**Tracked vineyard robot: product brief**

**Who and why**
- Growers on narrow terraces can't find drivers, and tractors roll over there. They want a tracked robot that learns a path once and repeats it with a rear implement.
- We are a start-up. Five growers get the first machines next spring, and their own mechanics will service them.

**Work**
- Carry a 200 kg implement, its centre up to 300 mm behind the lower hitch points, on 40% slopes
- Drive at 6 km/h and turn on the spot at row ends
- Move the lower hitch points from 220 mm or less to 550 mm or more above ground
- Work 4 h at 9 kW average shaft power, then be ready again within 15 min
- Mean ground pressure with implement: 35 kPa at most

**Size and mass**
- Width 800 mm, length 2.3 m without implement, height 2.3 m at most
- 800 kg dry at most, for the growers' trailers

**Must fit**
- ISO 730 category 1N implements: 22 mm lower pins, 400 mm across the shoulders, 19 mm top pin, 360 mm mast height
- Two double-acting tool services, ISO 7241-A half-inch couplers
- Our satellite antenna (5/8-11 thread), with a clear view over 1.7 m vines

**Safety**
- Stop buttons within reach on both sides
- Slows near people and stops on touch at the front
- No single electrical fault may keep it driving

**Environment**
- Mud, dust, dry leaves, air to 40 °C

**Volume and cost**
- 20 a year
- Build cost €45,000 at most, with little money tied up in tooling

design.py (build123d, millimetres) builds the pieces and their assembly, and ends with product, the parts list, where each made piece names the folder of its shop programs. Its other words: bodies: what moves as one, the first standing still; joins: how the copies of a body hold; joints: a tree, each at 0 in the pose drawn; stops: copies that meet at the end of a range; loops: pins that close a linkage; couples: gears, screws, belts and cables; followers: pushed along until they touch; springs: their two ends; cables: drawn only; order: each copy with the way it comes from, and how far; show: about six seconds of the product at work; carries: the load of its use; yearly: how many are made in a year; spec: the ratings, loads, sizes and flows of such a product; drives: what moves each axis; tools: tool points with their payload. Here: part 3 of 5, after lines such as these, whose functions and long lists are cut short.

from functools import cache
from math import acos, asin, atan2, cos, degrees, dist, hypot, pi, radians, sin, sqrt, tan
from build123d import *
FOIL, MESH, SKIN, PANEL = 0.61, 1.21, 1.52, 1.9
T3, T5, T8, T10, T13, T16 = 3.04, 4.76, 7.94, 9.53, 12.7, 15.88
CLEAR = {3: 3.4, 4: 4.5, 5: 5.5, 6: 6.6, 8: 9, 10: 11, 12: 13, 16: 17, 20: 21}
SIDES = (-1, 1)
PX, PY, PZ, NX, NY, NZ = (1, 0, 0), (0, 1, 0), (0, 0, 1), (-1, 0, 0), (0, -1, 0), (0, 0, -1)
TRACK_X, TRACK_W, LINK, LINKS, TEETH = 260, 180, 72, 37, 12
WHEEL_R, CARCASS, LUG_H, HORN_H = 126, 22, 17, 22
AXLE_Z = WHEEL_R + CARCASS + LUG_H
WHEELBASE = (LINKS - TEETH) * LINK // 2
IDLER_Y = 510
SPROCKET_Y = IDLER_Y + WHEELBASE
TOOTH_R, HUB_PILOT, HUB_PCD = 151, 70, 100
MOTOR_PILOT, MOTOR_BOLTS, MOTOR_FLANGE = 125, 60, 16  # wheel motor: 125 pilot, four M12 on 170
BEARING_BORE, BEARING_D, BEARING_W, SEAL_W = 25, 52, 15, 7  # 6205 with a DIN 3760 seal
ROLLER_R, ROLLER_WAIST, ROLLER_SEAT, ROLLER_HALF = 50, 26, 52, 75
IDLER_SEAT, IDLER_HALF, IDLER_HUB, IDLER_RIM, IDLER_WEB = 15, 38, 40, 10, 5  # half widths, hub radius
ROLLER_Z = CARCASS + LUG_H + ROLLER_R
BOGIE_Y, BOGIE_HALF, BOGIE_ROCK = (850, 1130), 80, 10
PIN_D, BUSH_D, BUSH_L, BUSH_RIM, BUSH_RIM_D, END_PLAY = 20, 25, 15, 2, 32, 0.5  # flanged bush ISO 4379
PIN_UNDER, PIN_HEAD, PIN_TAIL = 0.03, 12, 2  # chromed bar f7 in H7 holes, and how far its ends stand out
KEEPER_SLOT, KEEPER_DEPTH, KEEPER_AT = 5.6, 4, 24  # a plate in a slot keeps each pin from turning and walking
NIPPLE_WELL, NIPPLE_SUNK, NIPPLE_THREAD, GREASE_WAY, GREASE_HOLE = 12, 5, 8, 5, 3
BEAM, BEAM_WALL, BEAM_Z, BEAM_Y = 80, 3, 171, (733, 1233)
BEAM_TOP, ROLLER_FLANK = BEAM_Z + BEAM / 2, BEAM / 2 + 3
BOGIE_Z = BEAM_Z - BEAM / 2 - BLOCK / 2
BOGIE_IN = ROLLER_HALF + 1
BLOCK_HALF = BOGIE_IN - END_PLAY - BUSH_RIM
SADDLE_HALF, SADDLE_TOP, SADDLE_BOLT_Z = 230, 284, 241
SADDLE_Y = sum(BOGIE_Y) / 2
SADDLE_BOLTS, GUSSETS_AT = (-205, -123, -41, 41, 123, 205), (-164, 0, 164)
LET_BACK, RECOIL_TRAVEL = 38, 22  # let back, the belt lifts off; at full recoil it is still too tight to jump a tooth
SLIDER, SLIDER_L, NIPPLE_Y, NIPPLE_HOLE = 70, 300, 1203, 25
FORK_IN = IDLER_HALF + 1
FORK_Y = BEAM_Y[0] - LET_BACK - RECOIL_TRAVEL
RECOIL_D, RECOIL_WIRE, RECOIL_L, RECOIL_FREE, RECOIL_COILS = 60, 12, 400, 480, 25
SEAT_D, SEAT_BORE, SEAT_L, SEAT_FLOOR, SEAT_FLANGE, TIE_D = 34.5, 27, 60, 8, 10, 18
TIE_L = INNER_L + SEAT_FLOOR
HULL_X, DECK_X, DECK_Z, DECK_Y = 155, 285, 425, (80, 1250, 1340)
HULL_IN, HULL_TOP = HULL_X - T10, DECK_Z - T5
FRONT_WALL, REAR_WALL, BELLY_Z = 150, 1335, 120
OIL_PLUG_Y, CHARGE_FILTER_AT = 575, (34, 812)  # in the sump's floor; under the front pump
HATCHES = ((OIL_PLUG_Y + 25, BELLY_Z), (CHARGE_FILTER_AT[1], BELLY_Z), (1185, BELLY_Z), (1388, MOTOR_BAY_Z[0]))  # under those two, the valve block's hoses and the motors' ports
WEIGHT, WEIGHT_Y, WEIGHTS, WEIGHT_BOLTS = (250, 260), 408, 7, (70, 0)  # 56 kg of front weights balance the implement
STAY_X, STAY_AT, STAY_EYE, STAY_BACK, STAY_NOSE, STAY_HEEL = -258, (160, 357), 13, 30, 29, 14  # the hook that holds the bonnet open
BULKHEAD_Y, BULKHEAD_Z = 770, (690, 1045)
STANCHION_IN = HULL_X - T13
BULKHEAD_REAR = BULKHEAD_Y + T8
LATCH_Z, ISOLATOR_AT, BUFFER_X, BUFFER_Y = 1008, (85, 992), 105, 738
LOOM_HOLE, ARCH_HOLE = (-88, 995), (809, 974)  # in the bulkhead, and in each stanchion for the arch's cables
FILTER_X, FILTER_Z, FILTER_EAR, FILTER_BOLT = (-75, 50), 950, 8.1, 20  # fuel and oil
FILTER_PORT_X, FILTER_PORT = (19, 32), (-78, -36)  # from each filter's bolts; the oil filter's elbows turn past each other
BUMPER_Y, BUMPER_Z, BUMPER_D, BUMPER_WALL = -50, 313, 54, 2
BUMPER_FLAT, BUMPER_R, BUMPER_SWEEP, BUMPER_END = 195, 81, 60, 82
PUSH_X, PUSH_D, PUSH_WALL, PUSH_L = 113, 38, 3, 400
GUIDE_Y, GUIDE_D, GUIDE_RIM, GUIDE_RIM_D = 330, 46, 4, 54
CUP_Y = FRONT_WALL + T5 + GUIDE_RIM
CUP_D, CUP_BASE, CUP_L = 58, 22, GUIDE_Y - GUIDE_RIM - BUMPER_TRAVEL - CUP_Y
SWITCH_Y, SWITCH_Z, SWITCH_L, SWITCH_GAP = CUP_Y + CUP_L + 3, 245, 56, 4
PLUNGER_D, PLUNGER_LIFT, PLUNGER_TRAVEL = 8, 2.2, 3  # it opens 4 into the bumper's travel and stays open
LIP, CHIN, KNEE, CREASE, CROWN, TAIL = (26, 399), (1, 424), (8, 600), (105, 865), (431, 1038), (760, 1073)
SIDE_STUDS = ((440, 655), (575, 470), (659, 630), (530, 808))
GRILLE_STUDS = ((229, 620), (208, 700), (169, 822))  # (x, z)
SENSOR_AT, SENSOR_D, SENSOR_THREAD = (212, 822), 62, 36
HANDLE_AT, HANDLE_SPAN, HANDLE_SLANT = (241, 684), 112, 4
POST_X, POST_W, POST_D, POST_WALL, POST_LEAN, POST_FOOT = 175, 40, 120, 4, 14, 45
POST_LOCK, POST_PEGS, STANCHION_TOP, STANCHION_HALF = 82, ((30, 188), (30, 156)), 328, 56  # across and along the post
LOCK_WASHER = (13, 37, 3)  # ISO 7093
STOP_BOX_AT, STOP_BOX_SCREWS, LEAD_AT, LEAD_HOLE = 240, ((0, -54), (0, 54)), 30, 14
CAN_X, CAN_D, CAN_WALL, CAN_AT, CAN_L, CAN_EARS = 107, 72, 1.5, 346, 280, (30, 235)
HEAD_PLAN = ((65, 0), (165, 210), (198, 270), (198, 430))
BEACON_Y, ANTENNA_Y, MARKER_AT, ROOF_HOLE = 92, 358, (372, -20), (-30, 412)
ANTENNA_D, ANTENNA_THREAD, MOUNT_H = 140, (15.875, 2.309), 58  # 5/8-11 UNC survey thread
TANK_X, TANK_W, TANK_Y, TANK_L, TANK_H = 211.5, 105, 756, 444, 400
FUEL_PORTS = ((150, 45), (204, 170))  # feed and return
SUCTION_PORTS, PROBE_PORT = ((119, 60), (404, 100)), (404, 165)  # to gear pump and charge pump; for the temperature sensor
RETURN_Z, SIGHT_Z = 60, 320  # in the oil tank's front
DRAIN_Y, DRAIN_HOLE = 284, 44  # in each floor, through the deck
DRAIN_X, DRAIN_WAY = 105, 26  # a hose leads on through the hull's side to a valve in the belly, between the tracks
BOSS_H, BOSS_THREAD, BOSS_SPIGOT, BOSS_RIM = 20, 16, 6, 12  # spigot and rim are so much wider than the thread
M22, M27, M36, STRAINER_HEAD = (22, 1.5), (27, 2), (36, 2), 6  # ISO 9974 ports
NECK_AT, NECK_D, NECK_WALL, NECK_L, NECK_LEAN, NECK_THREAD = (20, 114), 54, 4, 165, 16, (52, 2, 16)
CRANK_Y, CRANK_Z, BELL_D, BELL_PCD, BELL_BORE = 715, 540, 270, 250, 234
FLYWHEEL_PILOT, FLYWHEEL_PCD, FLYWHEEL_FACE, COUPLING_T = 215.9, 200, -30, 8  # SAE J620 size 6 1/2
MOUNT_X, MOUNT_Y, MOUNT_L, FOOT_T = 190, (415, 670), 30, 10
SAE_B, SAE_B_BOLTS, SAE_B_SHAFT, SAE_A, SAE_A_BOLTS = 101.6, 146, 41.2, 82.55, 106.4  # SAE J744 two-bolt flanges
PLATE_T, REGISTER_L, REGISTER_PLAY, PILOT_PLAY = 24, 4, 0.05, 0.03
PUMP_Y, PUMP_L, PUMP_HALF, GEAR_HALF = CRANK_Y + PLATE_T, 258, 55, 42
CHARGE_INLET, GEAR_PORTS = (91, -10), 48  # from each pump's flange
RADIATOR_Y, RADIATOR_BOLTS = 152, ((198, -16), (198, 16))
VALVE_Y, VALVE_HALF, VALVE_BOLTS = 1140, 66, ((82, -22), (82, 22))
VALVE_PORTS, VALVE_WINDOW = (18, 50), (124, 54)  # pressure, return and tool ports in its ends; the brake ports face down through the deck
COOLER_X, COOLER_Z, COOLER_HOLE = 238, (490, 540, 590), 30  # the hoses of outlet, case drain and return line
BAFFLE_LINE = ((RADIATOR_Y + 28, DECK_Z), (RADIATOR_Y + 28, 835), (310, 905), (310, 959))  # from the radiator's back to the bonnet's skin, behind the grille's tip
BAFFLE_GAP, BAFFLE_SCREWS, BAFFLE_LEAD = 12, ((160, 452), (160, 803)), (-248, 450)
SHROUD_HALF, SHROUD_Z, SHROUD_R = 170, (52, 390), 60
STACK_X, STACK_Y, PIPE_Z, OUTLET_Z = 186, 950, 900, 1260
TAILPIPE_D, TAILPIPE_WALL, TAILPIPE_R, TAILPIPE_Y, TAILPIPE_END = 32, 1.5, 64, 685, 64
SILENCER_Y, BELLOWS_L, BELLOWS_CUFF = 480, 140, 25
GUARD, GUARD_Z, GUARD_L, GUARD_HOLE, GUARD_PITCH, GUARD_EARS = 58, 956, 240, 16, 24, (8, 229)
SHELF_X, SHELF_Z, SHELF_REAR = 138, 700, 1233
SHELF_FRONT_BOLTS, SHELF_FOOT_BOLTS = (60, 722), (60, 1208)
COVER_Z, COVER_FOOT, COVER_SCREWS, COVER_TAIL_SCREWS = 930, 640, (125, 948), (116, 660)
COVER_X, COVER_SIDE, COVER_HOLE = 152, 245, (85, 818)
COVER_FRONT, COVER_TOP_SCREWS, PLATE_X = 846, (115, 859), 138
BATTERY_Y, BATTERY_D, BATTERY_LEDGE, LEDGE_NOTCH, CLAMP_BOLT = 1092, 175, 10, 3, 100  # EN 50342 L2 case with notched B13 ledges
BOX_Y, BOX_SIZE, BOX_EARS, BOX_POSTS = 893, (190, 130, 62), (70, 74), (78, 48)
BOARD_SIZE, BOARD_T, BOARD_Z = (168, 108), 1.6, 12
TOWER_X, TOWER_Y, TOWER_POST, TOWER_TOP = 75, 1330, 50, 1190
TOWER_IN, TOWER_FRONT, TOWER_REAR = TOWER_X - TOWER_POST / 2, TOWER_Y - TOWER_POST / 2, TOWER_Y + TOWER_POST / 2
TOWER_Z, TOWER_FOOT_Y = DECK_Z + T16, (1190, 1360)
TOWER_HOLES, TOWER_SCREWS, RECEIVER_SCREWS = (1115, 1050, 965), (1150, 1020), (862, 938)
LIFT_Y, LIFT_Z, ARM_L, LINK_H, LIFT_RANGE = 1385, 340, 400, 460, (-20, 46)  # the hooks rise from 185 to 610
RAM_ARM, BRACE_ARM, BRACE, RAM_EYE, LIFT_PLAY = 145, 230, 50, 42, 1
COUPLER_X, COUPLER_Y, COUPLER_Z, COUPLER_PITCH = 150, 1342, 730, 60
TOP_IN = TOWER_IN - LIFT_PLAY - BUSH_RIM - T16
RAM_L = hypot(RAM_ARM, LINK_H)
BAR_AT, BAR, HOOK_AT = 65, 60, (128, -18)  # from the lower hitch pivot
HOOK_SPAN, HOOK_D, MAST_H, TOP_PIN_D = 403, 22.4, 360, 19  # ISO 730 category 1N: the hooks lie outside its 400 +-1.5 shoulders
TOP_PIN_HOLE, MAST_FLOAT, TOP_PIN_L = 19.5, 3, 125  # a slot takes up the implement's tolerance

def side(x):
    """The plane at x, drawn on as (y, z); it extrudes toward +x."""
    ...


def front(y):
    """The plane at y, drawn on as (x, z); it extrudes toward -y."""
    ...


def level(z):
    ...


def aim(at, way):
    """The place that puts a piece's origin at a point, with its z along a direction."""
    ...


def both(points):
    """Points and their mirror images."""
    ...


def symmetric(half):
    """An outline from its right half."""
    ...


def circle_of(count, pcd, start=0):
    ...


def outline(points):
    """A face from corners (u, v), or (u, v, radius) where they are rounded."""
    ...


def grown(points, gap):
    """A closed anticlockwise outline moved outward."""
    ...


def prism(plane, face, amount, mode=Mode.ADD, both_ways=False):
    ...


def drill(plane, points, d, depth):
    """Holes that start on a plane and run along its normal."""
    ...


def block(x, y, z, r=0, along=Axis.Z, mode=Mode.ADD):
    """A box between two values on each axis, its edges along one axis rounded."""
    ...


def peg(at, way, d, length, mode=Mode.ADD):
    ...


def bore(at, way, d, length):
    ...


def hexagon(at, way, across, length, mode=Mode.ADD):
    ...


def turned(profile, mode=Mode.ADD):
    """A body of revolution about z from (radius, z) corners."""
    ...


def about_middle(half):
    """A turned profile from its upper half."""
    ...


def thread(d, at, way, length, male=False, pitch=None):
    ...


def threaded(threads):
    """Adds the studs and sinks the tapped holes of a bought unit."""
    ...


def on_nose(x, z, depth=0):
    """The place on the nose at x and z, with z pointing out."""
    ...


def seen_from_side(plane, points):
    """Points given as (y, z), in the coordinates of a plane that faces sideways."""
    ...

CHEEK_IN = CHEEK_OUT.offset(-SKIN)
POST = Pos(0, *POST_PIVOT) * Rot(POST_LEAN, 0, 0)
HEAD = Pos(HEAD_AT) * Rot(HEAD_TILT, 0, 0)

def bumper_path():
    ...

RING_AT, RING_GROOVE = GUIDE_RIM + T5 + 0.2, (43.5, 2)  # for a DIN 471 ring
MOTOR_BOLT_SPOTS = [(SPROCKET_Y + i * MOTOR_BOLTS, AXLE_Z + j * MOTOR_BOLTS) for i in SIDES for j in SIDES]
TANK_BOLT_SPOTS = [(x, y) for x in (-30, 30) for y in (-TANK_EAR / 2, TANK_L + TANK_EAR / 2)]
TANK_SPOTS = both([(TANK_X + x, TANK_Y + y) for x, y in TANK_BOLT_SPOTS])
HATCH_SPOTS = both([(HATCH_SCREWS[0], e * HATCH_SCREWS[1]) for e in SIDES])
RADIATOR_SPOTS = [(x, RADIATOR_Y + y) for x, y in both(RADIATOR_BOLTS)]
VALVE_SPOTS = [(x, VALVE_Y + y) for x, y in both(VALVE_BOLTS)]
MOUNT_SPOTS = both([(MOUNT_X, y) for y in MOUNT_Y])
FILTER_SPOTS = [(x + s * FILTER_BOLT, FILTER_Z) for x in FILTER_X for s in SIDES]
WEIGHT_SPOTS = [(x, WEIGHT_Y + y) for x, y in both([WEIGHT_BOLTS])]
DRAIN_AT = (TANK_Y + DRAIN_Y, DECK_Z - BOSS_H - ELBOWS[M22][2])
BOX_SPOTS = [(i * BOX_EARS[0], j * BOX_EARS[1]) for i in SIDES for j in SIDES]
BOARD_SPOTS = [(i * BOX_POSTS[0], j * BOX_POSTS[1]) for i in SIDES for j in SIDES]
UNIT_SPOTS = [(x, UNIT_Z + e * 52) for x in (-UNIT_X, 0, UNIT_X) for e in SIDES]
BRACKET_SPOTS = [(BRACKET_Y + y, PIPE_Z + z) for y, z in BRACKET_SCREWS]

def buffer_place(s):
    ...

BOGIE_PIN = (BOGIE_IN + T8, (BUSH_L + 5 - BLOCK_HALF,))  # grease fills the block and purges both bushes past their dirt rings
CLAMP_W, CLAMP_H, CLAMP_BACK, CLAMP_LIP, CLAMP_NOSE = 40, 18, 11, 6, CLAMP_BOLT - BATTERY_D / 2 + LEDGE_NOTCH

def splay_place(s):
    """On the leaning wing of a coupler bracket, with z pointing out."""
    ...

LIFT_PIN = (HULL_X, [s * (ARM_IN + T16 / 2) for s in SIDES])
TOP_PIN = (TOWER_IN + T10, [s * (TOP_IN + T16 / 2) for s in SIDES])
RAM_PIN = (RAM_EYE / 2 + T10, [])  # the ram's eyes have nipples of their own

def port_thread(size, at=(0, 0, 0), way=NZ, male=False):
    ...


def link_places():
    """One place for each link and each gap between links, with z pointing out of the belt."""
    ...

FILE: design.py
def make_track():
    cores, gaps = link_places()
    root = WHEEL_R + CARCASS - 1
    with BuildPart() as core:
        prism(side(0), outline(symmetric([(14.5, root), (10, AXLE_Z)])), TRACK_W / 2, both_ways=True)
        for x in (-32, 12):
            prism(side(x), outline(symmetric([(7, WHEEL_R - HORN_H), (12, WHEEL_R + 1)])), 20)
    with BuildPart() as window:
        block((-11, 11), (-21, 21), (WHEEL_R - 8, AXLE_Z - 12))
    with BuildPart() as track:
        with BuildSketch(side(0)):
            with Locations((WHEELBASE / 2, 0)):
                SlotCenterToCenter(WHEELBASE, 2 * (WHEEL_R + CARCASS))
                SlotCenterToCenter(WHEELBASE, 2 * WHEEL_R, mode=Mode.SUBTRACT)
        extrude(amount=TRACK_W / 2, both=True)
        add([at * window.part for at in gaps], mode=Mode.SUBTRACT)
        add([at * core.part for at in cores])
    return track.part


HUB_FACE = TRACK_X - HULL_X - T16 / 2
HUB_TAPS = [thread(12, (x, y, HUB_FACE), NZ, 18) for x, y in circle_of(6, HUB_PCD)]


def make_track_motor():
    """Its origin lies on the hull's side; the ports face along x."""
    with BuildPart() as motor:
        turned([(0, -143), (46, -143), (52, -137), (52, -100), (55, -100), (55, -62), (52, -62), (52, -T10), (MOTOR_PILOT / 2, -T10), (MOTOR_PILOT / 2, MOTOR_FLANGE),
                (58, MOTOR_FLANGE), (58, 62), (44, 73), (25.05, 73), (25.05, 12), (0, 12)])
        block((-76, 76), (-76, 76), (0, 11), 16)
        for i in SIDES:
            for j in SIDES:
                peg((i * MOTOR_BOLTS, j * MOTOR_BOLTS, 0), PZ, 30, MOTOR_FLANGE)
        block((40, 56), (-24, 24), (-140, -30))
        drill(level(0), [(i * MOTOR_BOLTS, j * MOTOR_BOLTS) for i in SIDES for j in SIDES], CLEAR[12], MOTOR_FLANGE)
    return motor.part


def make_motor_hub():
    with BuildPart() as hub:
        turned([(0, 12.5), (25, 12.5), (25, 73.5), (40, 73.5), (40, HUB_FACE - 18), (65, HUB_FACE - 18), (65, HUB_FACE), (HUB_PILOT / 2, HUB_FACE), (HUB_PILOT / 2, 117), (HUB_PILOT / 2 - 2, 119), (0, 119)])
        threaded(HUB_TAPS)
    return hub.part


ADJUSTER_TAP, ADJUSTER_L = [thread(12, (0, 0, 0), PZ, 20)], BEAM_Y[1] - FORK_Y - RECOIL_L - SEAT_FLANGE
CAGE_WASHER, CAGE_HEAD, RAM_BOTTOM = 2.5, 7.5, 30


def make_adjuster():
    with BuildPart() as barrel:
        turned([(0, 0), (33, 0), (33, 18), (18, 18), (18, 42), (33, 42), (33, 100), (16.03, 100), (16.03, RAM_BOTTOM), (0, RAM_BOTTOM)])
        hexagon((16, 0, BEAM_Y[1] - NIPPLE_Y), PX, 14, 8)
        peg((24, 0, BEAM_Y[1] - NIPPLE_Y), PX, 6.5, 8)
        threaded(ADJUSTER_TAP)
    return barrel.part


def make_adjuster_ram():
    """It stands on the grease that is pumped in through the barrel's check nipple; its spigot is the recoil stop."""
    foot, r = RAM_BOTTOM + LET_BACK, SEAT_BORE / 2 - 0.15
    tip = BEAM_Y[1] - FORK_Y - TIE_L - CAGE_WASHER - CAGE_HEAD - RECOIL_TRAVEL
    with BuildPart() as ram:
        turned([(0, foot), (16, foot), (16, ADJUSTER_L - 10), (31, ADJUSTER_L - 10), (31, ADJUSTER_L), (r, ADJUSTER_L), (r, tip - 2), (r - 2, tip), (0, tip)])
    return ram.part


# ================================================================ bought units: power pack; the origin is on the crank's axis, at the rear face of the bell housing
FAN_Z, FOOT_Z = 110, DECK_Z + MOUNT_L - CRANK_Z
SUMP_Z = -165
ENGINE_TAPS = [*(thread(8, (x, 0, z), NY, 18) for x, z in circle_of(6, BELL_PCD, 30)), port_thread(M22, (0, OIL_PLUG_Y - CRANK_Y, SUMP_Z), PZ)]
FLYWHEEL_TAPS = [thread(8, (x, FLYWHEEL_FACE, z), NY, 16) for x, z in circle_of(6, FLYWHEEL_PCD)]
MUFFLER = (STACK_X, SILENCER_Y - CRANK_Y, PIPE_Z - CRANK_Z)


def make_engine():
    with BuildPart() as engine:
        block((-95, 95), (-430, -75), (-75, 190), 14, Axis.Y)
        block((-78, 78), (-400, -115), (SUMP_Z, -70), 20)
        block((-80, 80), (-425, -85), (185, 268), 10)
        block((-52, 52), (-415, -95), (260, 325), 24, Axis.Y)
        peg((0, -360, 320), PZ, 40, 20)
        block((-88, 88), (-452, -425), (-60, 160), 40, Axis.Y)
        peg((0, 0, 0), NY, BELL_D, 78)
        for z, d in ((0, 110), (FAN_Z, 90)):
            peg((0, -450, z), NY, d, 32)
        for y in (m - CRANK_Y for m in MOUNT_Y):
            block((-MOUNT_X - 25, MOUNT_X + 25), (y - 25, y + 25), (FOOT_Z, FOOT_Z + FOOT_T), 12)
            prism(front(y + 5), outline(symmetric([(160, FOOT_Z + 5), (90, -25)])), 10)
        drill(level(FOOT_Z), [(x, y - CRANK_Y) for x, y in MOUNT_SPOTS], CLEAR[10], FOOT_T)
        block((75, 122), (-390, -110), (212, 252), 16, Axis.Y)
        peg((115, MUFFLER[1], 232), PX, 36, MUFFLER[0] - 45 - 115)
        block((-120, -75), (-315, -110), (212, 256), 16, Axis.Y)
        block((-140, -90), (-300, -200), (85, 170), 8)
        block((-140, -96), (-200, -150), (112, 166), 6)  # the governor's actuator
        peg((90, -350, 60), PX, 68, 85)
        peg((-95, -130, 250), PZ, 40, 95)
        block((-130, -90), (-440, -400), (60, 95))
        bore((0, 0, 0), NY, BELL_BORE, 58)
        bore((0, 0, 0), NY, 50.1, 100)
        bore((-130, -78, 15), NY, 76, 170)
        threaded(ENGINE_TAPS)
    return engine.part


def make_flywheel():
    with BuildPart() as wheel:
        peg((0, -20, 0), NY, 226, 36)
        peg((0, -50, 0), NY, 50, 49.5)
        bore((0, FLYWHEEL_FACE, 0), PY, FLYWHEEL_PILOT, 20)
        threaded(FLYWHEEL_TAPS)
    return wheel.part


def make_starter():
    with BuildPart() as starter:
        peg((-130, -78, 15), NY, 76, 165)
        peg((-150, -100, 55), NY, 40, 85)
    return starter.part


def make_alternator():
    with BuildPart() as alternator:
        peg((-152, -335, 150), NY, 104, 115)
        peg((-152, -450, 150), NY, 60, 32)
        block((-130, -110), (-440, -400), (95, 125))
    return alternator.part


def make_fan():
    with BuildPart() as fan:
        peg((0, -482, FAN_Z), NY, 90, 32)
        for k in range(6):
            prism(Plane(Pos(0, -499, FAN_Z) * Rot(0, 60 * k, 0) * Rot(70, 0, 0)), outline(about_middle([(36, 18), (144, 36, 14)])), 2)
    return fan.part


def round_pulleys(more):
    """The outline that wraps crank, fan and alternator pulleys, as (x, z)."""
    centres, radii = [Vector(0, 0), Vector(0, FAN_Z), Vector(-152, 150)], [r + more for r in (55, 45, 30)]
    spans = [(centres[k] - centres[k - 1], radii[k - 1] - radii[k]) for k in range(3)]
    normals = [span.normalized().rotate(Axis.Z, -degrees(acos(taper / span.length))) for span, taper in spans]
    return outline([(*tuple(c + (m + n) * (r / (1 + m.dot(n))))[:2], r) for c, r, m, n in zip(centres, radii, normals, normals[1:] + normals[:1])])


def make_fan_belt():
    with BuildPart() as belt:
        with BuildSketch(front(-461)):
            add(round_pulleys(6))
            add(round_pulleys(0), mode=Mode.SUBTRACT)
        extrude(amount=10)
    return belt.part


def make_silencer():
    """The spark arrester lies along its top."""
    x, y, z = MUFFLER
    outlet = TAILPIPE_Y + 2 * BELLOWS_CUFF - BELLOWS_L - CRANK_Y
    with BuildPart() as silencer:
        block((x - 45, x + 45), (y - 75, y + 75), (z - 230, z - 22), 30)
        peg((x, y - 50, z), PY, 60, 130)
        peg((x, outlet, z), NY, TAILPIPE_D, 40)
        bore((x, outlet, z), NY, TAILPIPE_D - 2 * TAILPIPE_WALL, 40)
    return silencer.part


def make_bellows():
    """Its clamp closes the cuff at z = 0."""
    r, folds = TAILPIPE_D / 2, range(BELLOWS_CUFF + 5, BELLOWS_L - BELLOWS_CUFF - 5, 10)
    waves = [corner for z in folds for corner in ((r + 1.5, z), (r + 6, z + 3, 2), (r + 6, z + 7, 2))]
    with BuildPart() as bellows:
        turned([(r, 0), (r + 1.5, 0), (r + 1.5, 3), (r + 3, 3), (r + 3, 21), (r + 1.5, 21), *waves, (r + 1.5, folds[-1] + 10), (r + 1.5, BELLOWS_L), (r, BELLOWS_L)])
        block((-10, 10), (r + 1, r + 11), (4, 20), 2)
    return bellows.part


def make_air_cleaner():
    with BuildPart() as cleaner:
        peg((-130, -130, 400), PX, 104, 215)
        peg((85, -130, 400), PX, 112, 35)
        peg((-95, -130, 345), PZ, 44, 20)
        peg((50, -130, 420), NY, 44, 75)
    return cleaner.part


MOUNT_THREADS = [thread(10, (0, 0, 0), NZ, 20, male=True), thread(10, (0, 0, MOUNT_L), NZ, 12)]


def make_engine_mount():
    with BuildPart() as mount:
        turned([(0, 0), (25, 0), (25, 4), (21, MOUNT_L / 2, 20), (25, MOUNT_L - 4), (25, MOUNT_L), (0, MOUNT_L)])
        threaded(MOUNT_THREADS)
    return mount.part


def spline(grow=0):
    """SAE B shaft end: 13 teeth, 16/32 pitch."""
    return outline([((r + grow) * cos(a), (r + grow) * sin(a)) for k in range(13) for f, r in ((0.05, 9.4), (0.25, 11), (0.5, 11), (0.7, 9.4)) for a in [2 * pi * (k + f) / 13]])


def make_coupling():
    hub_end = PLATE_T - 14
    with BuildPart() as coupling:
        peg((0, FLYWHEEL_FACE, 0), PY, FLYWHEEL_PILOT - 0.1, COUPLING_T)
        peg((0, FLYWHEEL_FACE, 0), PY, 66, hub_end - FLYWHEEL_FACE)
        prism(front(hub_end), spline(0.08), hub_end - FLYWHEEL_FACE, Mode.SUBTRACT)
        drill(front(FLYWHEEL_FACE + COUPLING_T), circle_of(6, FLYWHEEL_PCD), CLEAR[8], COUPLING_T)
    return coupling.part


SPIN_ON, FILTER_SEAT = (19.05, 1.588), (CHARGE_FILTER_AT[0], CHARGE_FILTER_AT[1] - PUMP_Y, -82)  # 3/4-16 UNF
SPIN_ON_TAP = [port_thread(SPIN_ON)]
PUMP_TAPS = [*(thread(10, (0, PUMP_L, s * SAE_A_BOLTS / 2), NY, 20) for s in SIDES), port_thread(SPIN_ON, FILTER_SEAT, male=True), port_thread(M27, (PUMP_HALF, *CHARGE_INLET), NX)]
GEAR_TAPS = [port_thread(M27, (GEAR_HALF, GEAR_PORTS, 0), NX), port_thread(M22, (-GEAR_HALF, GEAR_PORTS, 0), PX)]
FILTER_TAPS = [port_thread(M22, (s * FILTER_PORT_X[1], *FILTER_PORT), PY) for s in SIDES]
RADIATOR_TAPS = [thread(6, (x, BAFFLE_LINE[0][0] - RADIATOR_Y, z - DECK_Z), NY, 12) for x, z in both(BAFFLE_SCREWS)]
VALVE_TAPS = [port_thread(M22, (s * VALVE_HALF, -s * VALVE_PORTS[0], VALVE_PORTS[1]), (-s, 0, 0)) for s in SIDES]


def make_tandem_pump():
    """Its origin lies on the pump plate."""
    with BuildPart() as pump:
        prism(front(14), outline([(104, 0, 16), (0, 74, 58), (-104, 0, 16), (0, -74, 58)]), 14)
        peg((0, 0, 0), NY, SAE_B, 9)
        block((-46, 46), (10, PUMP_L), (-50, 50), 20, Axis.Y)
        for y in (22, 148):
            block((-PUMP_HALF, PUMP_HALF), (y, y + 110), (-68, 66), 14, Axis.Y)
            block((-30, 30), (y + 25, y + 75), (60, 100), 4)
            peg((-58, y + 50, 84), PX, 34, 116)
        peg(FILTER_SEAT, PZ, 72, 26)
        drill(front(14), circle_of(2, SAE_B_BOLTS), CLEAR[12], 14)
        bore((0, -9, 0), PY, 22.1, 60)
        bore((0, 15.9, 0), PY, 34.1, 14.2)
        bore((0, PUMP_L, 0), NY, SAE_A + 0.05, 7)
        threaded(PUMP_TAPS)
    return pump.part


def make_charge_filter():
    with BuildPart() as can:
        turned([(0, -115), (38, -115, 10), (38, -3), (35, 0), (0, 0)])
        threaded(SPIN_ON_TAP)
    return can.part


def make_pump_shaft():
    with BuildPart() as shaft:
        peg((0, -10, 0), PY, 22, 60.5)
        peg((0, 16, 0), PY, 34, 14)  # its bearing
        prism(front(-10), spline(), SAE_B_SHAFT - 10)
    return shaft.part


def make_gear_pump():
    with BuildPart() as pump:
        prism(front(12), outline([(0, 80, 13), (-60, 0, 46), (0, -80, 13), (60, 0, 46)]), 12)
        peg((0, 0, 0), NY, SAE_A, 6)
        block((-GEAR_HALF, GEAR_HALF), (10, 92), (-39, 39), 16, Axis.Y)
        drill(front(12), circle_of(2, SAE_A_BOLTS, 90), CLEAR[10], 12)
        threaded(GEAR_TAPS)
    return pump.part


def make_radiator():
    with BuildPart() as radiator:
        block((-175, 175), (-27, 28), (8, 392))
        for z in range(50, 360, 16):
            block((-160, 160), (-28, -23), (z, z + 8), mode=Mode.SUBTRACT)
        block((-SHROUD_HALF, SHROUD_HALF), (28, 62), SHROUD_Z, SHROUD_R, Axis.Y)
        bore((0, 28, CRANK_Z + FAN_Z - DECK_Z), PY, 312, 40)
        peg((110, 4, 390), PZ, 42, 22)
        for s in SIDES:
            block((s * 150, s * 212), (-28, 28), (0, 8), 6)
        drill(level(0), both(RADIATOR_BOLTS), CLEAR[8], 8)
        threaded(RADIATOR_TAPS)
    return radiator.part


def make_oil_cooler():
    with BuildPart() as cooler:
        block((-168, 168), (-55, -27), (30, 200))
        for z in range(42, 190, 14):
            block((-145, 145), (-56, -51), (z, z + 7), mode=Mode.SUBTRACT)
    return cooler.part


def make_filter(port_x, ports=()):
    half = max(38, port_x + 16)
    with BuildPart() as unit:
        block((-32, 32), (-FILTER_EAR, 0), (-45, 12))
        block((-half, half), (FILTER_PORT[0], -FILTER_EAR), (-52, -20), 3)
        add(Pos(0, -43) * Solid.revolve(Plane.XZ * outline([(0, -178), (38, -178, 10), (38, -50), (0, -50)]), 360, Axis.Z))
        drill(front(0), both([(FILTER_BOLT, 0)]), CLEAR[8], FILTER_EAR)
        threaded(ports)
    return unit.part


def make_valve_block():
    with BuildPart() as valve:
        block((-VALVE_HALF, VALVE_HALF), (-35, 35), (0, 90), 3)
        block((-94, 94), (-35, 35), (0, 8), 6)
        for k in range(9):
            peg((13 * k - 52, 17 if k % 2 else -17, 90), PZ, 24, 52)
        drill(level(0), both(VALVE_BOLTS), CLEAR[8], 8)
        threaded(VALVE_TAPS)
    return valve.part


PANEL_NECK, PANEL_NUT = [thread(22, (0, 0, 0), NZ, 18, True, 1.5)], [thread(22, (0, 0, 0), PZ, 6, pitch=1.5)]


def make_quick_coupler():
    with BuildPart() as coupler:
        hexagon((0, 0, 0), PZ, 27, 12)
        turned([(0, 12), (14, 12), (14, 20), (18, 20), (18, 46), (16, 48), (10.3, 48), (10.3, 26), (0, 26)])
        threaded(PANEL_NECK)
    return coupler.part


CAP_THREAD = [thread(NECK_THREAD[0], (0, 0, 0), NZ, 13, pitch=NECK_THREAD[1])]


def filler_cap(d, top):
    with BuildPart() as cap:
        turned([(0, -13), (d / 2 - 2, -13), (d / 2, top - 5), (d / 2, top, 3), (0, top)])
        threaded(CAP_THREAD)
    return cap.part


def make_ram_barrel():
    """From the upper eye, along z."""
    with BuildPart() as barrel:
        turned([(0, 16), (18, 16), (30, 40), (30, 305), (15.05, 305), (15.05, 247), (25, 247), (25, 59), (0, 59)])
        peg((-TOP_IN + END_PLAY, 0, 0), PX, 42, 2 * (TOP_IN - END_PLAY))
        peg((0, 0, -20), NZ, 6.5, 11)  # grease nipple
        block((-18, 18), (26, 52), (110, 180), 3)
        peg((0, 36, 180), PZ, 12, 95)
        block((-10, 10), (26, 44), (263, 283))
        bore((-40, 0, 0), PX, PIN_D + 0.05, 80)
    return barrel.part


def make_ram_rod():
    """From the lower eye, along -z."""
    with BuildPart() as rod:
        turned([(0, -310), (24.95, -310), (24.95, -282), (15, -282), (15, -14), (0, -14)])
        peg((-RAM_EYE / 2 + LIFT_PLAY, 0, 0), PX, 42, RAM_EYE - 2 * LIFT_PLAY)
        peg((0, -20, 0), NY, 6.5, 11)  # grease nipple
        bore((-40, 0, 0), PX, PIN_D + 0.05, 80)
    return rod.part


# ================================================================ bought units: electrics
POLE = (96, -56, 168)


def make_battery():
    with BuildPart() as battery:
        block((-121, 121), (-BATTERY_D / 2, BATTERY_D / 2), (0, BATTERY_LEDGE))
        block((-121, 121), (-78, 78), (0, 190), 8)
        for s in SIDES:
            block((-CLAMP_W / 2 - 0.3, CLAMP_W / 2 + 0.3), (s * (BATTERY_D / 2 - LEDGE_NOTCH), s * BATTERY_D), (0, BATTERY_LEDGE), mode=Mode.SUBTRACT)
            block((s * 72, s * 125), (-85, -30), (168, 195), mode=Mode.SUBTRACT)
            peg((s * POLE[0], *POLE[1:]), PZ, 18, 19)
    return battery.part


def pole_clamp(reach, high):
    """It grips a battery's pole; its cables leave toward -y and +x."""
    with BuildPart() as clamp:
        block((-14, 14), (-reach, 14), (2, high), 4)
        bore((0, 0, 0), PZ, 18, high)
    return clamp.part


LID_SPOTS = [(i * (BOX_SIZE[0] / 2 - 7), j * (BOX_SIZE[1] / 2 - 7)) for i in SIDES for j in SIDES]
GLAND_Y = {-1: (-42, -14, 14, 42), 1: (-32, 0, 32)}
GLAND_Z = 42
GLAND_SPOTS = [(s * BOX_SIZE[0] / 2, y, GLAND_Z) for s in SIDES for y in GLAND_Y[s]]
BOX_TAPS = [*(thread(3, (x, y, BOARD_Z), NZ, 8) for x, y in BOARD_SPOTS), *(thread(4, (x, y, BOX_SIZE[2]), NZ, 14) for x, y in LID_SPOTS),
            *(thread(16, p, (-1 if p[0] > 0 else 1, 0, 0), 4, pitch=1.5) for p in GLAND_SPOTS)]


def make_control_box():
    x, y, z = BOX_SIZE[0] / 2, BOX_SIZE[1] / 2, BOX_SIZE[2]
    with BuildPart() as box:
        block((-x, x), (-y, y), (0, z), 7)
        block((-x + 4, x - 4), (-y + 4, y - 4), (3, z), 3, mode=Mode.SUBTRACT)
        for s in SIDES:
            block((s * BOX_EARS[0] - 10, s * BOX_EARS[0] + 10), (-BOX_EARS[1] - 8, BOX_EARS[1] + 8), (0, 3), 4)
        for spot in LID_SPOTS:
            peg((*spot, 3), PZ, 9, z - 3)
        for spot in BOARD_SPOTS:
            peg((*spot, 3), PZ, 6.5, BOARD_Z - 3)
        drill(level(0), BOX_SPOTS, CLEAR[6], 3)
        threaded(BOX_TAPS)
    return box.part


def make_box_lid():
    with BuildPart() as lid:
        block((-BOX_SIZE[0] / 2, BOX_SIZE[0] / 2), (-BOX_SIZE[1] / 2, BOX_SIZE[1] / 2), (0, 4), 7)
        drill(level(0), LID_SPOTS, CLEAR[4], 4)
    return lid.part


def wall_unit(half, depth, fins=False):
    """A sealed box with two ears, standing toward +y."""
    with BuildPart() as unit:
        block((-half, half), (0, depth), (-42, 42), 6, Axis.Y)
        block((-12, 12), (0, 3.5), (-60, 60), 5, Axis.Y)
        for x in range(-36, 37, 12) if fins else ():
            block((x - 2, x + 2), (depth, depth + 6), (-36, 36))
        drill(front(3.5), [(0, -52), (0, 52)], CLEAR[6], 3.5)
    return unit.part


def make_receiver():
    """Its origin lies on the tower's post, under its lower screw."""
    span = RECEIVER_SCREWS[1] - RECEIVER_SCREWS[0]
    with BuildPart() as receiver:
        block((-66, 13), (-44, 0), (-14, span + 14), 8)
        block((-45, 13), (-36, -8), (span + 14, span + 26), 5)
        drill(front(0), [(0, 0), (0, span)], CLEAR[4], 8)
        drill(front(-8), [(0, 0), (0, span)], 11, 40)
    return receiver.part


ISOLATOR_NECK = [thread(22, (0, 0, 0), PZ, 16, True, 1.5)]


def make_isolator():
    with BuildPart() as switch:
        peg((0, 0, 0), NZ, 42, 36)
        for s in SIDES:
            peg((s * 11, 0, -36), NZ, 10, 16)
        threaded(ISOLATOR_NECK)
        peg((0, 0, 16), PZ, 14, 10)
        block((-9, 9), (-2.5, 2.5), (24, 46), 2)
    return switch.part


SWITCH_THREAD = [thread(12, (0, 0, 0), NZ, SWITCH_L, True, 1)]


def make_bumper_switch():
    with BuildPart() as switch:
        threaded(SWITCH_THREAD)
        peg((0, 0, -SWITCH_L), NZ, 8, 8)
        bore((0, 0, 0), NZ, PLUNGER_D + 0.05, 10 + PLUNGER_TRAVEL)
    return switch.part


def make_switch_plunger():
    r, top = PLUNGER_D / 2, SWITCH_GAP + PLUNGER_LIFT
    with BuildPart() as plunger:
        turned([(0, -10), (r, -10), (r, top, r - 0.1), (0, top)])
    return plunger.part


SENSOR_NECK, SENSOR_NUT = [thread(SENSOR_THREAD, (0, 0, 0), NZ, 24, True, 1.5)], [thread(SENSOR_THREAD, (0, 0, 0), PZ, 7, pitch=1.5)]


def make_nose_sensor():
    with BuildPart() as sensor:
        turned([(0, 0), (SENSOR_D / 2, 0), (SENSOR_D / 2, 4), (SENSOR_D / 2 - 3, 6), (20, 6), (17, 13), (13, 13), (13, 8), (0, 8)])
        threaded(SENSOR_NECK)
    return sensor.part


def make_sensor_dome():
    with BuildPart() as dome:
        turned([(0, 8), (12.95, 8), (12.95, 12), (7, 17, 12), (0, 17)])
    return dome.part


def make_stop_box():
    with BuildPart() as box:
        block((-40, 40), (-67, 67), (2, 42), 7)
        for s in SIDES:
            block((-36, 36), (s * 44, s * 64), (0, 2))
        block((-45, 45), (-72, 72), (29, 30), mode=Mode.SUBTRACT)
        block((-39, 39), (-66, 66), (28, 31), 6)
        peg((0, -20, 42), PZ, 30, 6)
        for s in SIDES:
            peg((s * 22, 46, 42), PZ, 18, 8)
            drill(level(40), [(s * 32, e * 59) for e in SIDES], 7, 2)
        bore((0, -20, 48), NZ, 22.3, 20)
        bore((0, LEAD_AT, 2), PZ, LEAD_HOLE, 16)
        drill(level(0), STOP_BOX_SCREWS, CLEAR[4], 8)
        drill(level(8), STOP_BOX_SCREWS, 11, 40)
    return box.part


def make_stop_button():
    with BuildPart() as button:
        turned([(0, 28), (11.1, 28), (11.1, 54), (17, 56), (20, 60), (20, 70, 4), (0, 71)])
    return button.part


MODEM_X, MODEM_Y = STANCHION_IN - 42, (-52, 10)


def make_modem():
    with BuildPart() as modem:
        block((MODEM_X, STANCHION_IN), MODEM_Y, (-88, 72), 3)
        peg((MODEM_X + 14, -26, 72), PZ, 16, 18)
    return modem.part


def make_strap():
    outer = POST_X + POST_W / 2
    loop = [(MODEM_X, MODEM_Y[0]), (HULL_X, -POST_D / 2), (outer, -POST_D / 2), (outer, POST_D / 2), (HULL_X, POST_D / 2), (STANCHION_IN, STANCHION_HALF), (MODEM_X, MODEM_Y[1])]
    with BuildPart() as strap:
        with BuildSketch():
            add(outline(grown(loop, 1)))
            add(outline(loop), mode=Mode.SUBTRACT)
        extrude(amount=16, both=True)
    return strap.part


BEACON_TAPS = [thread(5, (x, 0, 0), NZ, 12) for x in (-30, 30)]


def make_beacon_base():
    with BuildPart() as base:
        turned([(0, 0), (46, 0), (47, -30), (0, -30)])
        threaded(BEACON_TAPS)
    return base.part


def make_beacon_lens():
    with BuildPart() as lens:
        turned([(0, -30), (46, -30), (45, -54), (0, -54)])
    return lens.part


def make_beacon_cap():
    with BuildPart() as cap:
        turned([(0, -54), (45.5, -54), (45, -60, 4), (0, -60)])
    return cap.part


ANTENNA_TAP = [thread(ANTENNA_THREAD[0], (0, 0, 0), PZ, 21, pitch=ANTENNA_THREAD[1])]


def make_antenna():
    r = ANTENNA_D / 2
    with BuildPart() as antenna:
        turned([(0, 0), (28, 0), (34, 4), (44, 18), (r - 4, 19), (r, 22), (r, 29), (r - 8, 33), (30, 46, 90), (0, 46)])
        threaded(ANTENNA_TAP)
    return antenna.part


def make_stub_aerial():
    with BuildPart() as aerial:
        turned([(0, 0), (16, 0), (16, 4), (8, 7), (7, 22), (3.5, 32), (2.5, 62), (3.5, 63), (3.5, 73), (0, 74)])
    return aerial.part


def make_whip_aerial():
    with BuildPart() as aerial:
        turned([(0, 0), (14, 0), (13, 6), (4, 12), (3, 42), (0.8, 44), (0.8, 130), (1.8, 131), (1.8, 140), (0, 140)])
    return aerial.part


def make_flat_aerial():
    with BuildPart() as aerial:
        block((-22, 22), (-40, 40), (0, 15), 8)
        fillet(aerial.edges().group_by(Axis.Z)[-1], 4)
    return aerial.part


MARKER_STUD = [thread(10, (0, 0, 0), NZ, 12, True)]


def make_marker_lamp():
    with BuildPart() as lamp:
        prism(side(-26), outline([(-17, 0), (-17, 32, 4), (-6, 32, 6), (17, 14, 8), (17, 0)]), 52)
        threaded(MARKER_STUD)
    return lamp.part


# ================================================================ bought units: fittings
def make_handle():
    end = HANDLE_SPAN / 2 + 12
    with BuildPart() as handle:
        prism(side(-11), outline(symmetric([(end - 24, 21, 8), (end - 24, 0), (end, 0), (end, 31, 8)])), 22)
        drill(level(0), [(0, s * HANDLE_SPAN / 2) for s in SIDES], CLEAR[6], 31)
        drill(level(24), [(0, s * HANDLE_SPAN / 2) for s in SIDES], 11, 8)
    return handle.part


BUFFER_STUD = [thread(6, (0, 0, 0), NZ, 15, True)]  # screwed out and locked, the buffers set the latch


def make_buffer():
    with BuildPart() as buffer:
        turned([(0, 0), (12.5, 0), (10, 20), (0, 20)])
        threaded(BUFFER_STUD)
    return buffer.part


CAM_SEAT = BULKHEAD_REAR - (TAIL[0] - 2 - T3 - 0.1)
SPINDLE_TAP = [thread(6, (0, 0, -CAM_SEAT - T3 + 0.3), PZ, 12)]


def make_latch():
    with BuildPart() as latch:
        turned([(0, 0), (14, 0), (14, 3), (11, 6), (0, 6)])
        threaded(PANEL_NECK)
        bore((0, 0, 6), NZ, 14.1, 30)
    return latch.part


def make_latch_spindle():
    """Only a square key turns it: the bonnet guards the fan and its belt."""
    with BuildPart() as spindle:
        turned([(0, -CAM_SEAT), (9, -CAM_SEAT), (9, -18.2), (7, -18.2), (7, 6.2), (10, 6.2), (10, 14), (7.5, 14), (7.5, 8), (0, 8)])
        block((-4, 4), (-4, 4), (-CAM_SEAT - T3 + 0.3, 14))
        threaded(SPINDLE_TAP)
    return spindle.part


# ================================================================ where the copies stand; left (-x) before right
def out(s, x, y, z):
    """At x from the middle on side s, with z pointing outward."""
    return aim((s * x, y, z), (s, 0, 0))


def facing(at, way, up):
    """With z along one direction and y along another."""
    return Plane(origin=at, x_dir=Vector(up).cross(Vector(way)), z_dir=way).location


def upright(at, way):
    return facing(at, way, PZ)


def mirrored(plane):
    """The plane's twin on the left side; its normal points the other way through the sheet."""
    flip = lambda v: Vector(-v.X, v.Y, v.Z)
    return Plane(origin=flip(plane.origin), x_dir=flip(plane.x_dir), z_dir=-flip(plane.z_dir))


HOME, FLIP = Location(), Rot(180, 0, 0)
BOGIES = [(s * TRACK_X, y, BOGIE_Z) for s in SIDES for y in BOGIE_Y]
ROLLERS = [(x, y + e * BOGIE_HALF, ROLLER_Z) for x, y, _ in BOGIES for e in SIDES]
IDLERS = [(s * TRACK_X, IDLER_Y, AXLE_Z) for s in SIDES]
WHEELS = [*((p, ROLLER_SEAT) for p in ROLLERS), *((p, IDLER_SEAT) for p in IDLERS)]
MOTORS = [Plane(origin=(s * HULL_X, SPROCKET_Y, AXLE_Z), x_dir=NY, z_dir=(s, 0, 0)).location for s in SIDES]

ADJUSTERS = [Plane(origin=(s * TRACK_X, BEAM_Y[1], BEAM_Z), x_dir=(s, 0, 0), z_dir=NY).location for s in SIDES]
SADDLES = [Pos(s * HULL_X, SADDLE_Y, BEAM_TOP) * Rot(0, 0, 90 - 90 * s) for s in SIDES]
GUIDES = [aim((s * PUSH_X, y, BUMPER_Z), way) for y, way in ((CUP_Y, NY), (GUIDE_Y - GUIDE_RIM, PY)) for s in SIDES]
CRANK, PUMP = Pos(0, CRANK_Y, CRANK_Z), Pos(0, PUMP_Y, CRANK_Z)
TANKS = [Pos(s * TANK_X, TANK_Y, DECK_Z + T5) for s in SIDES]
NECKS = [at * Pos(s * NECK_AT[0], NECK_AT[1], TANK_H) * Rot(0, 0, 90 - 90 * s) * Rot(0, NECK_LEAN, 0) for s, at in zip(SIDES, TANKS)]
BOX, BUMPER = Pos(0, BOX_Y, SHELF_Z), Pos(0, BUMPER_Y, BUMPER_Z)
STAY, SEATS = Pos(STAY_X, *STAY_AT), [upright((s * TRACK_X, FORK_Y + RECOIL_L, BEAM_Z), PY) for s in SIDES]
SPRING_FEET = [aim((s * TRACK_X, FORK_Y, BEAM_Z), PY) for s in SIDES]
LATCH = upright((0, BULKHEAD_REAR, LATCH_Z), PY)
LOW_PIVOT, TOP_PIVOT = (0, LIFT_Y, LIFT_Z), (0, LIFT_Y, LIFT_Z + LINK_H)
LOW_HITCH, TOP_HITCH, ROD_EYE = (0, LIFT_Y + ARM_L, LIFT_Z), (0, LIFT_Y + ARM_L, LIFT_Z + LINK_H), (0, LIFT_Y + RAM_ARM, LIFT_Z)
HITCH_PIN = Pos(LOW_HITCH) * upright((TOWER_IN + T10, HOOK_AT[0], HOOK_AT[1] + MAST_H - MAST_FLOAT - (TOP_PIN_HOLE - TOP_PIN_D) / 2), PX)
RAM_WAY = (0, RAM_ARM / RAM_L, -LINK_H / RAM_L)
PINS = [*((facing(p, NX if p[0] > 0 else PX, NZ), *BOGIE_PIN) for p in BOGIES), *((upright(p, PX), *LIFT_PIN) for p in (LOW_PIVOT, LOW_HITCH)),
        *((upright(p, PX), *TOP_PIN) for p in (TOP_PIVOT, TOP_HITCH)), (facing(ROD_EYE, PX, PY), *RAM_PIN)]
STACK, GEAR_PUMP, VALVE = Pos(STACK_X, STACK_Y, PIPE_Z), PUMP * Pos(0, PUMP_L), Pos(0, VALVE_Y, DECK_Z)
GUARDS = [Pos(STACK_X, STACK_Y, GUARD_Z) * Rot(0, 0, 90 - 90 * s) for s in SIDES]
FILTERS = [Pos(x, BULKHEAD_Y, FILTER_Z) for x in FILTER_X]
DRAINS = [at * facing((0, DRAIN_Y, -T5), NZ, (-s, 0, 0)) for s, at in zip(SIDES, TANKS)]
DRAIN_VALVES = [Pos(s * DRAIN_X, DRAIN_AT[0], BELLY_Z) * FLIP for s in SIDES]
FUEL_BOSSES = [TANKS[0] * upright((TANK_W / 2, *port), PX) for port in FUEL_PORTS]
SUCTION_BOSSES = [TANKS[1] * facing((-TANK_W / 2, *port), NX, hose) for port, hose in zip(SUCTION_PORTS, (NZ, NY))]
PROBE_BOSS = TANKS[1] * facing((-TANK_W / 2, *PROBE_PORT), NX, NY)
RETURN_BOSS, SIGHT_BOSS = (TANKS[1] * upright((0, 0, z), NY) for z in (RETURN_Z, SIGHT_Z))
ON_BOSS = Pos(0, 0, BOSS_H)
STOP_BOXES = [POST * upright((s * (POST_X + POST_W / 2), 0, STOP_BOX_AT), (s, 0, 0)) for s in SIDES]
CAN = POST * Pos(CAN_X, 0, CAN_AT)
MESHES = [mirrored(CHEEK_IN).location, CHEEK_IN.offset(-MESH).location]
STUDS = [*(on_nose(x, z, SKIN) * FLIP for x, z in both(GRILLE_STUDS)),
         *(plane.location * Pos(p) * turn for plane, turn in ((mirrored(CHEEK_IN), HOME), (CHEEK_IN, FLIP)) for p in seen_from_side(CHEEK_IN, SIDE_STUDS))]
SENSORS = [on_nose(s * SENSOR_AT[0], SENSOR_AT[1]) for s in SIDES]
SWITCHES = [Pos(s * PUSH_X, SWITCH_Y, BUMPER_Z - CUP_D / 2 - SWITCH_GAP) for s in SIDES]
MARKERS = [HEAD * upright((s * HEAD_PLAN[-1][0], *MARKER_AT), (s, 0, 0)) for s in SIDES]
RECEIVER = Pos(-TOWER_X, TOWER_FRONT, RECEIVER_SCREWS[0])
ISOLATOR = upright((ISOLATOR_AT[0], BULKHEAD_Y, ISOLATOR_AT[1]), PY)
COUPLERS = [aim((s * COUPLER_X, COUPLER_Y, COUPLER_Z + e * COUPLER_PITCH / 2), PY) for s in SIDES for e in SIDES]
REAR_SENSORS = [splay_place(s) for s in SIDES]
YOKES = [Pos(TOP_PIVOT), Pos(TOP_HITCH) * FLIP]
CLAMPS = [Pos(0, BATTERY_Y + s * CLAMP_BOLT, SHELF_Z) * Rot(0, 0, 90 - 90 * s) for s in SIDES]


def either_side(centres, half):
    """Two places at each centre, half to its left and right, with z pointing away from it."""
    return [aim((x + s * half, y, z), (s, 0, 0)) for x, y, z in centres for s in SIDES]


def paired(centre, x):
    return [Pos(centre) * Pos(s * x) for s in SIDES]


AT = {
    # hull
    "Hull side": [Pos(-HULL_X), Pos(HULL_IN)],
    "Nut plate": paired((0, SPROCKET_Y, AXLE_Z), HULL_IN - T13 / 2),
    "Nut bar": paired((0, SADDLE_Y, SADDLE_BOLT_Z), HULL_IN - T13 / 2),
    "Stanchion": [Pos(-HULL_X), Pos(STANCHION_IN)],
    "Belly hatch": [Pos(0, *at) for at in HATCHES],
    "Hatch nut": [Pos(0, *at) * Pos(x, y, T5) for at in HATCHES for x, y in HATCH_SPOTS],
    "Hatch screw": [Pos(0, *at) * Pos(x, y, -T3) * FLIP for at in HATCHES for x, y in HATCH_SPOTS],
    "Stay washer": [STAY * aim((s * T8 / 2, 0, 0), (s, 0, 0)) for s in SIDES],
    "Front weight": [Pos(0, WEIGHT_Y, BELLY_Z + T5 + k * T16) for k in range(WEIGHTS)],
    "Weight bolt": [Pos(x, y, BELLY_Z) * FLIP for x, y in WEIGHT_SPOTS],
    "Weight nut": [Pos(x, y, BELLY_Z + T5 + WEIGHTS * T16) for x, y in WEIGHT_SPOTS],
    # running gear
    "Track beam": [Pos(s * TRACK_X, BEAM_Y[0], BEAM_Z) for s in SIDES],
    "Beam end": [Pos(s * TRACK_X, BEAM_Y[1], BEAM_Z) for s in SIDES],
    "Saddle": SADDLES,
    "Gusset": [at * Pos(T8, y, T8) for at in SADDLES for y in GUSSETS_AT],
    "Track skid": [Pos(s * TRACK_X, SADDLE_Y, BEAM_TOP + T8) for s in SIDES],
    "Saddle bolt": [out(s, HULL_X + T8, SADDLE_Y + y, SADDLE_BOLT_Z) for s in SIDES for y in SADDLE_BOLTS],
    "Pivot block": [Pos(p) for p in BOGIES],
    "Bogie bush": [at * FLIP for at in either_side(BOGIES, BLOCK_HALF)],
    "Dirt ring": either_side(BOGIES, (BLOCK_HALF + BOGIE_IN) / 2),
    "Bogie pin": [at for at, _, _ in PINS[:4]],
    "Pin keeper": [at * Pos(0, 0, half) for at, half, _ in PINS],
    "Keeper screw": [at * Pos(0, KEEPER_AT, half + T5) for at, half, _ in PINS],
    "Grease nipple": [at * turn * Pos(0, 0, half + stub - NIPPLE_SUNK) for at, half, feeds in PINS for turn, stub in ((FLIP, PIN_TAIL), (HOME, PIN_HEAD))[:len(feeds)]],
    "Bogie plate": [at for p in BOGIES for at in paired(p, BOGIE_IN + T8 / 2)],
    "Roller": [aim(p, PX) for p in ROLLERS],
    "Roller axle": [aim(p, PX) for p in ROLLERS],
    "Roller bolt": either_side(ROLLERS, BOGIE_IN + T8),
    "Bearing inner": [at for p, seat in WHEELS for at in either_side([p], seat)],
    "Bearing outer": [at for p, seat in WHEELS for at in either_side([p], seat)],
    "Wheel spacer": [at for p, seat in WHEELS for at in either_side([p], seat + BEARING_W)],
    "Wheel seal": [at for p, seat in WHEELS for at in either_side([p], seat + BEARING_W + END_PLAY)],
    "Idler": [aim(p, PX) for p in IDLERS],
    "Idler axle": [aim(p, PX) for p in IDLERS],
    "Idler washer": either_side(IDLERS, FORK_IN + T10),
    "Idler bolt": either_side(IDLERS, FORK_IN + T10 + LOCK_WASHER[2]),
    "Fork leg": [at for p in IDLERS for at in paired(p, FORK_IN + T10 / 2)],
    "Fork base": [Pos(s * TRACK_X, FORK_Y, BEAM_Z) for s in SIDES],
    "Slider": [Pos(s * TRACK_X, FORK_Y, BEAM_Z) for s in SIDES],
    "Slide shoe": [Pos(s * TRACK_X, FORK_Y + SLIDER_L, BEAM_Z) * Rot(0, 90 * k, 0) for s in SIDES for k in range(4)],
    "Recoil spring": SPRING_FEET,
    "Inner spring": SPRING_FEET,
    "Tie rod": [aim((s * TRACK_X, FORK_Y + TIE_L / 2, BEAM_Z), PY) for s in SIDES],
    "Tie bolt": [aim((s * TRACK_X, FORK_Y - T13, BEAM_Z), NY) for s in SIDES],
    "Spring seat": SEATS,
    "Seat screw": [at * aim((0, SEAT_BORE / 2 - 0.15 + 16, SEAT_FLANGE / 2), PY) for at in SEATS],
    "Cage washer": [at * Pos(0, 0, SEAT_FLOOR - SEAT_L) for at in SEATS],
    "Cage bolt": [at * Pos(0, 0, SEAT_FLOOR - SEAT_L + CAGE_WASHER) for at in SEATS],
    "Track adjuster": ADJUSTERS,
    "Adjuster ram": ADJUSTERS,
    "Adjuster bolt": [aim((s * TRACK_X, BEAM_Y[1] + T10, BEAM_Z), PY) for s in SIDES],
    "Track motor": MOTORS,
    "Motor hub": MOTORS,
    "Motor bolt": [out(s, HULL_X + MOTOR_FLANGE, y, z) for s in SIDES for y, z in MOTOR_BOLT_SPOTS],
    "Sprocket": [at * Pos(0, 0, HUB_FACE + T16 / 2) for at in MOTORS],
    "Sprocket bolt": [at * Pos(x, y, HUB_FACE + T16) for at in MOTORS for x, y in circle_of(6, HUB_PCD)],
    "Track": [Pos(p) for p in IDLERS],
    # bumper
    "Bumper cap": [BUMPER * aim((s * bumper_path()[1][0], bumper_path()[1][1], 0), (s * cos(radians(BUMPER_SWEEP)), sin(radians(BUMPER_SWEEP)), 0)) for s in SIDES],
    "Bumper arm": [BUMPER * Pos(s * PUSH_X) for s in SIDES],
    "Guide bush": GUIDES,
    "Guide ring": [at * Pos(0, 0, RING_AT + 0.1) for at in GUIDES],
    "Spring cup": [upright((s * PUSH_X, CUP_Y, BUMPER_Z), PY) for s in SIDES],
    "Cup pin": [Pos(s * PUSH_X, CUP_Y + CUP_BASE / 2, BUMPER_Z - 30) for s in SIDES],
    "Bumper spring": [aim((s * PUSH_X, CUP_Y + CUP_BASE, BUMPER_Z), PY) for s in SIDES],
    "Bumper switch": SWITCHES,
    "Switch plunger": SWITCHES,
    "Switch nut": [Pos(s * PUSH_X, SWITCH_Y, SWITCH_Z) for s in SIDES],
    # power pack
    "Engine mount": [Pos(x, y, DECK_Z) for x, y in MOUNT_SPOTS],
    "Mount nut": [Pos(x, y, HULL_TOP) * FLIP for x, y in MOUNT_SPOTS],
    "Mount bolt": [Pos(x, y, DECK_Z + MOUNT_L + FOOT_T) for x, y in MOUNT_SPOTS],
    "Coupling screw": [CRANK * aim((x, FLYWHEEL_FACE + COUPLING_T, z), PY) for x, z in circle_of(6, FLYWHEEL_PCD)],
    "Plate screw": [CRANK * aim((x, PLATE_T, z), PY) for x, z in circle_of(6, BELL_PCD, 30)],
    "Pump bolt": [PUMP * aim((x, 14, z), PY) for x, z in circle_of(2, SAE_B_BOLTS)],
    "Gear pump screw": [PUMP * aim((x, PUMP_L + 12, z), PY) for x, z in circle_of(2, SAE_A_BOLTS, 90)],
    "Radiator bolt": [Pos(x, y, DECK_Z + 8) for x, y in RADIATOR_SPOTS],
    "Valve bolt": [Pos(x, y, DECK_Z + 8) for x, y in VALVE_SPOTS],
    "Radiator nut": [Pos(x, y, HULL_TOP) * FLIP for x, y in RADIATOR_SPOTS],
    "Valve nut": [Pos(x, y, HULL_TOP) * FLIP for x, y in VALVE_SPOTS],
    "Baffle screw": [aim((x, BAFFLE_LINE[0][0] + PANEL, z), PY) for x, z in both(BAFFLE_SCREWS)],
    "Baffle grommet": [aim((COOLER_X, BAFFLE_LINE[0][0] + PANEL, z), PY) for z in COOLER_Z],
    "Lead grommet": [aim((BAFFLE_LEAD[0], BAFFLE_LINE[0][0] + PANEL, BAFFLE_LEAD[1]), PY)],
    "Filter bolt": [aim((x, BULKHEAD_Y - FILTER_EAR, z), NY) for x, z in FILTER_SPOTS],
    "Quick coupler": COUPLERS,
    "Coupler nut": [at * FLIP * Pos(0, 0, T5) for at in COUPLERS],
    "Tank floor": TANKS,
    "Tank outer wall": [at * Pos(s * (TANK_W - PANEL) / 2) for s, at in zip(SIDES, TANKS)],
    "Hose boss": [*FUEL_BOSSES, DRAINS[0], PROBE_BOSS, RETURN_BOSS, SIGHT_BOSS, DRAINS[1]],
    "Suction boss": SUCTION_BOSSES,
    "Suction strainer": [at * ON_BOSS for at in SUCTION_BOSSES],
    "Drain valve": DRAIN_VALVES,
    "Drain nut": [at * FLIP * Pos(0, 0, T5) for at in DRAIN_VALVES],
    "Drain grommet": [out(s, HULL_X, *DRAIN_AT) for s in SIDES],
    "Suction elbow": [*(at * ON_BOSS * Pos(0, 0, STRAINER_HEAD) for at in SUCTION_BOSSES), GEAR_PUMP * facing(GEAR_TAPS[0]["from"], PX, NZ), PUMP * facing(PUMP_TAPS[-1]["from"], PX, PY)],
    "Hose elbow": [DRAINS[0] * ON_BOSS, GEAR_PUMP * upright(GEAR_TAPS[1]["from"], NX), *(VALVE * upright(tap["from"], (s, 0, 0)) for s, tap in zip(SIDES, VALVE_TAPS)),
                   *(FILTERS[1] * facing(tap["from"], NY, NZ) for tap in FILTER_TAPS), DRAINS[1] * ON_BOSS],
    "Filler neck": NECKS,
    "Tank bolt": [at * Pos(p) for at in TANKS for p in TANK_BOLT_SPOTS],
    "Tank nut": [Pos(x, y, HULL_TOP) * FLIP for x, y in TANK_SPOTS],
    # exhaust
    "Stack guard": GUARDS,
    "Guard ear": [at * Pos(0, 0, z) for at in GUARDS for z in GUARD_EARS],
    "Stack screw": [out(1, HULL_X + SKIN + T3, y, z) for y, z in BRACKET_SPOTS],
    # equipment bay
    "Shelf bolt": [*(aim((x, BULKHEAD_REAR + T3, z), PY) for x, z in both([SHELF_FRONT_BOLTS])), *(Pos(x, y, TOWER_Z + T3) for x, y in both([SHELF_FOOT_BOLTS]))],
    "Cover screw": [*(aim((x, BULKHEAD_REAR + T3, z), PY) for x, z in both([COVER_SCREWS])), *(Pos(x, y, COVER_Z) for x, y in both([COVER_TOP_SCREWS])),
                    *(aim((x, SHELF_REAR + SKIN, z), PY) for x, z in both([COVER_TAIL_SCREWS]))],
    "Plate nut": [Pos(x, y, COVER_Z - SKIN - T3) * FLIP for x, y in both([COVER_TOP_SCREWS])],
    "Shelf nut": [*(BOX * Pos(x, y, -T3) * FLIP for x, y in BOX_SPOTS), *(aim((x, SHELF_REAR - T3, z), NY) for x, z in both([COVER_TAIL_SCREWS]))],
    "Battery clamp": CLAMPS,
    "Clamp pad": [at * Pos(0, 0, -T3) for at in CLAMPS],
    "Clamp bolt": [at * Pos(0, 0, CLAMP_H) for at in CLAMPS],
    "Box screw": [BOX * Pos(x, y, 3) for x, y in BOX_SPOTS],
    "Board screw": [BOX * Pos(x, y, BOARD_Z + BOARD_T) for x, y in BOARD_SPOTS],
    "Lid screw": [BOX * Pos(x, y, BOX_SIZE[2] + 4) for x, y in LID_SPOTS],
    "Cable gland": [BOX * aim(p, (1 if p[0] > 0 else -1, 0, 0)) for p in GLAND_SPOTS],
    "Unit screw": [aim((x, BULKHEAD_REAR + 3.5, z), PY) for x, z in UNIT_SPOTS],
    "Panel nut": [LATCH * FLIP * Pos(0, 0, T8), ISOLATOR * Pos(0, 0, T8)],
    "Loom grommet": [aim((LOOM_HOLE[0], BULKHEAD_REAR, LOOM_HOLE[1]), PY)],
    "Arch grommet": [out(s, HULL_X, *ARCH_HOLE) for s in SIDES],
    "Cover grommet": [Pos(x, y, COVER_Z - SKIN) for x, y in both([COVER_HOLE])],
    "Roof grommet": [HEAD * Pos(ROOF_HOLE)],
    "Post grommet": [at * Pos(0, LEAD_AT) for at in STOP_BOXES],
    "Bonnet buffer": [buffer_place(s) for s in SIDES],
    "Buffer nut": [buffer_place(s) * Pos(0, 0, -T8) * FLIP for s in SIDES],
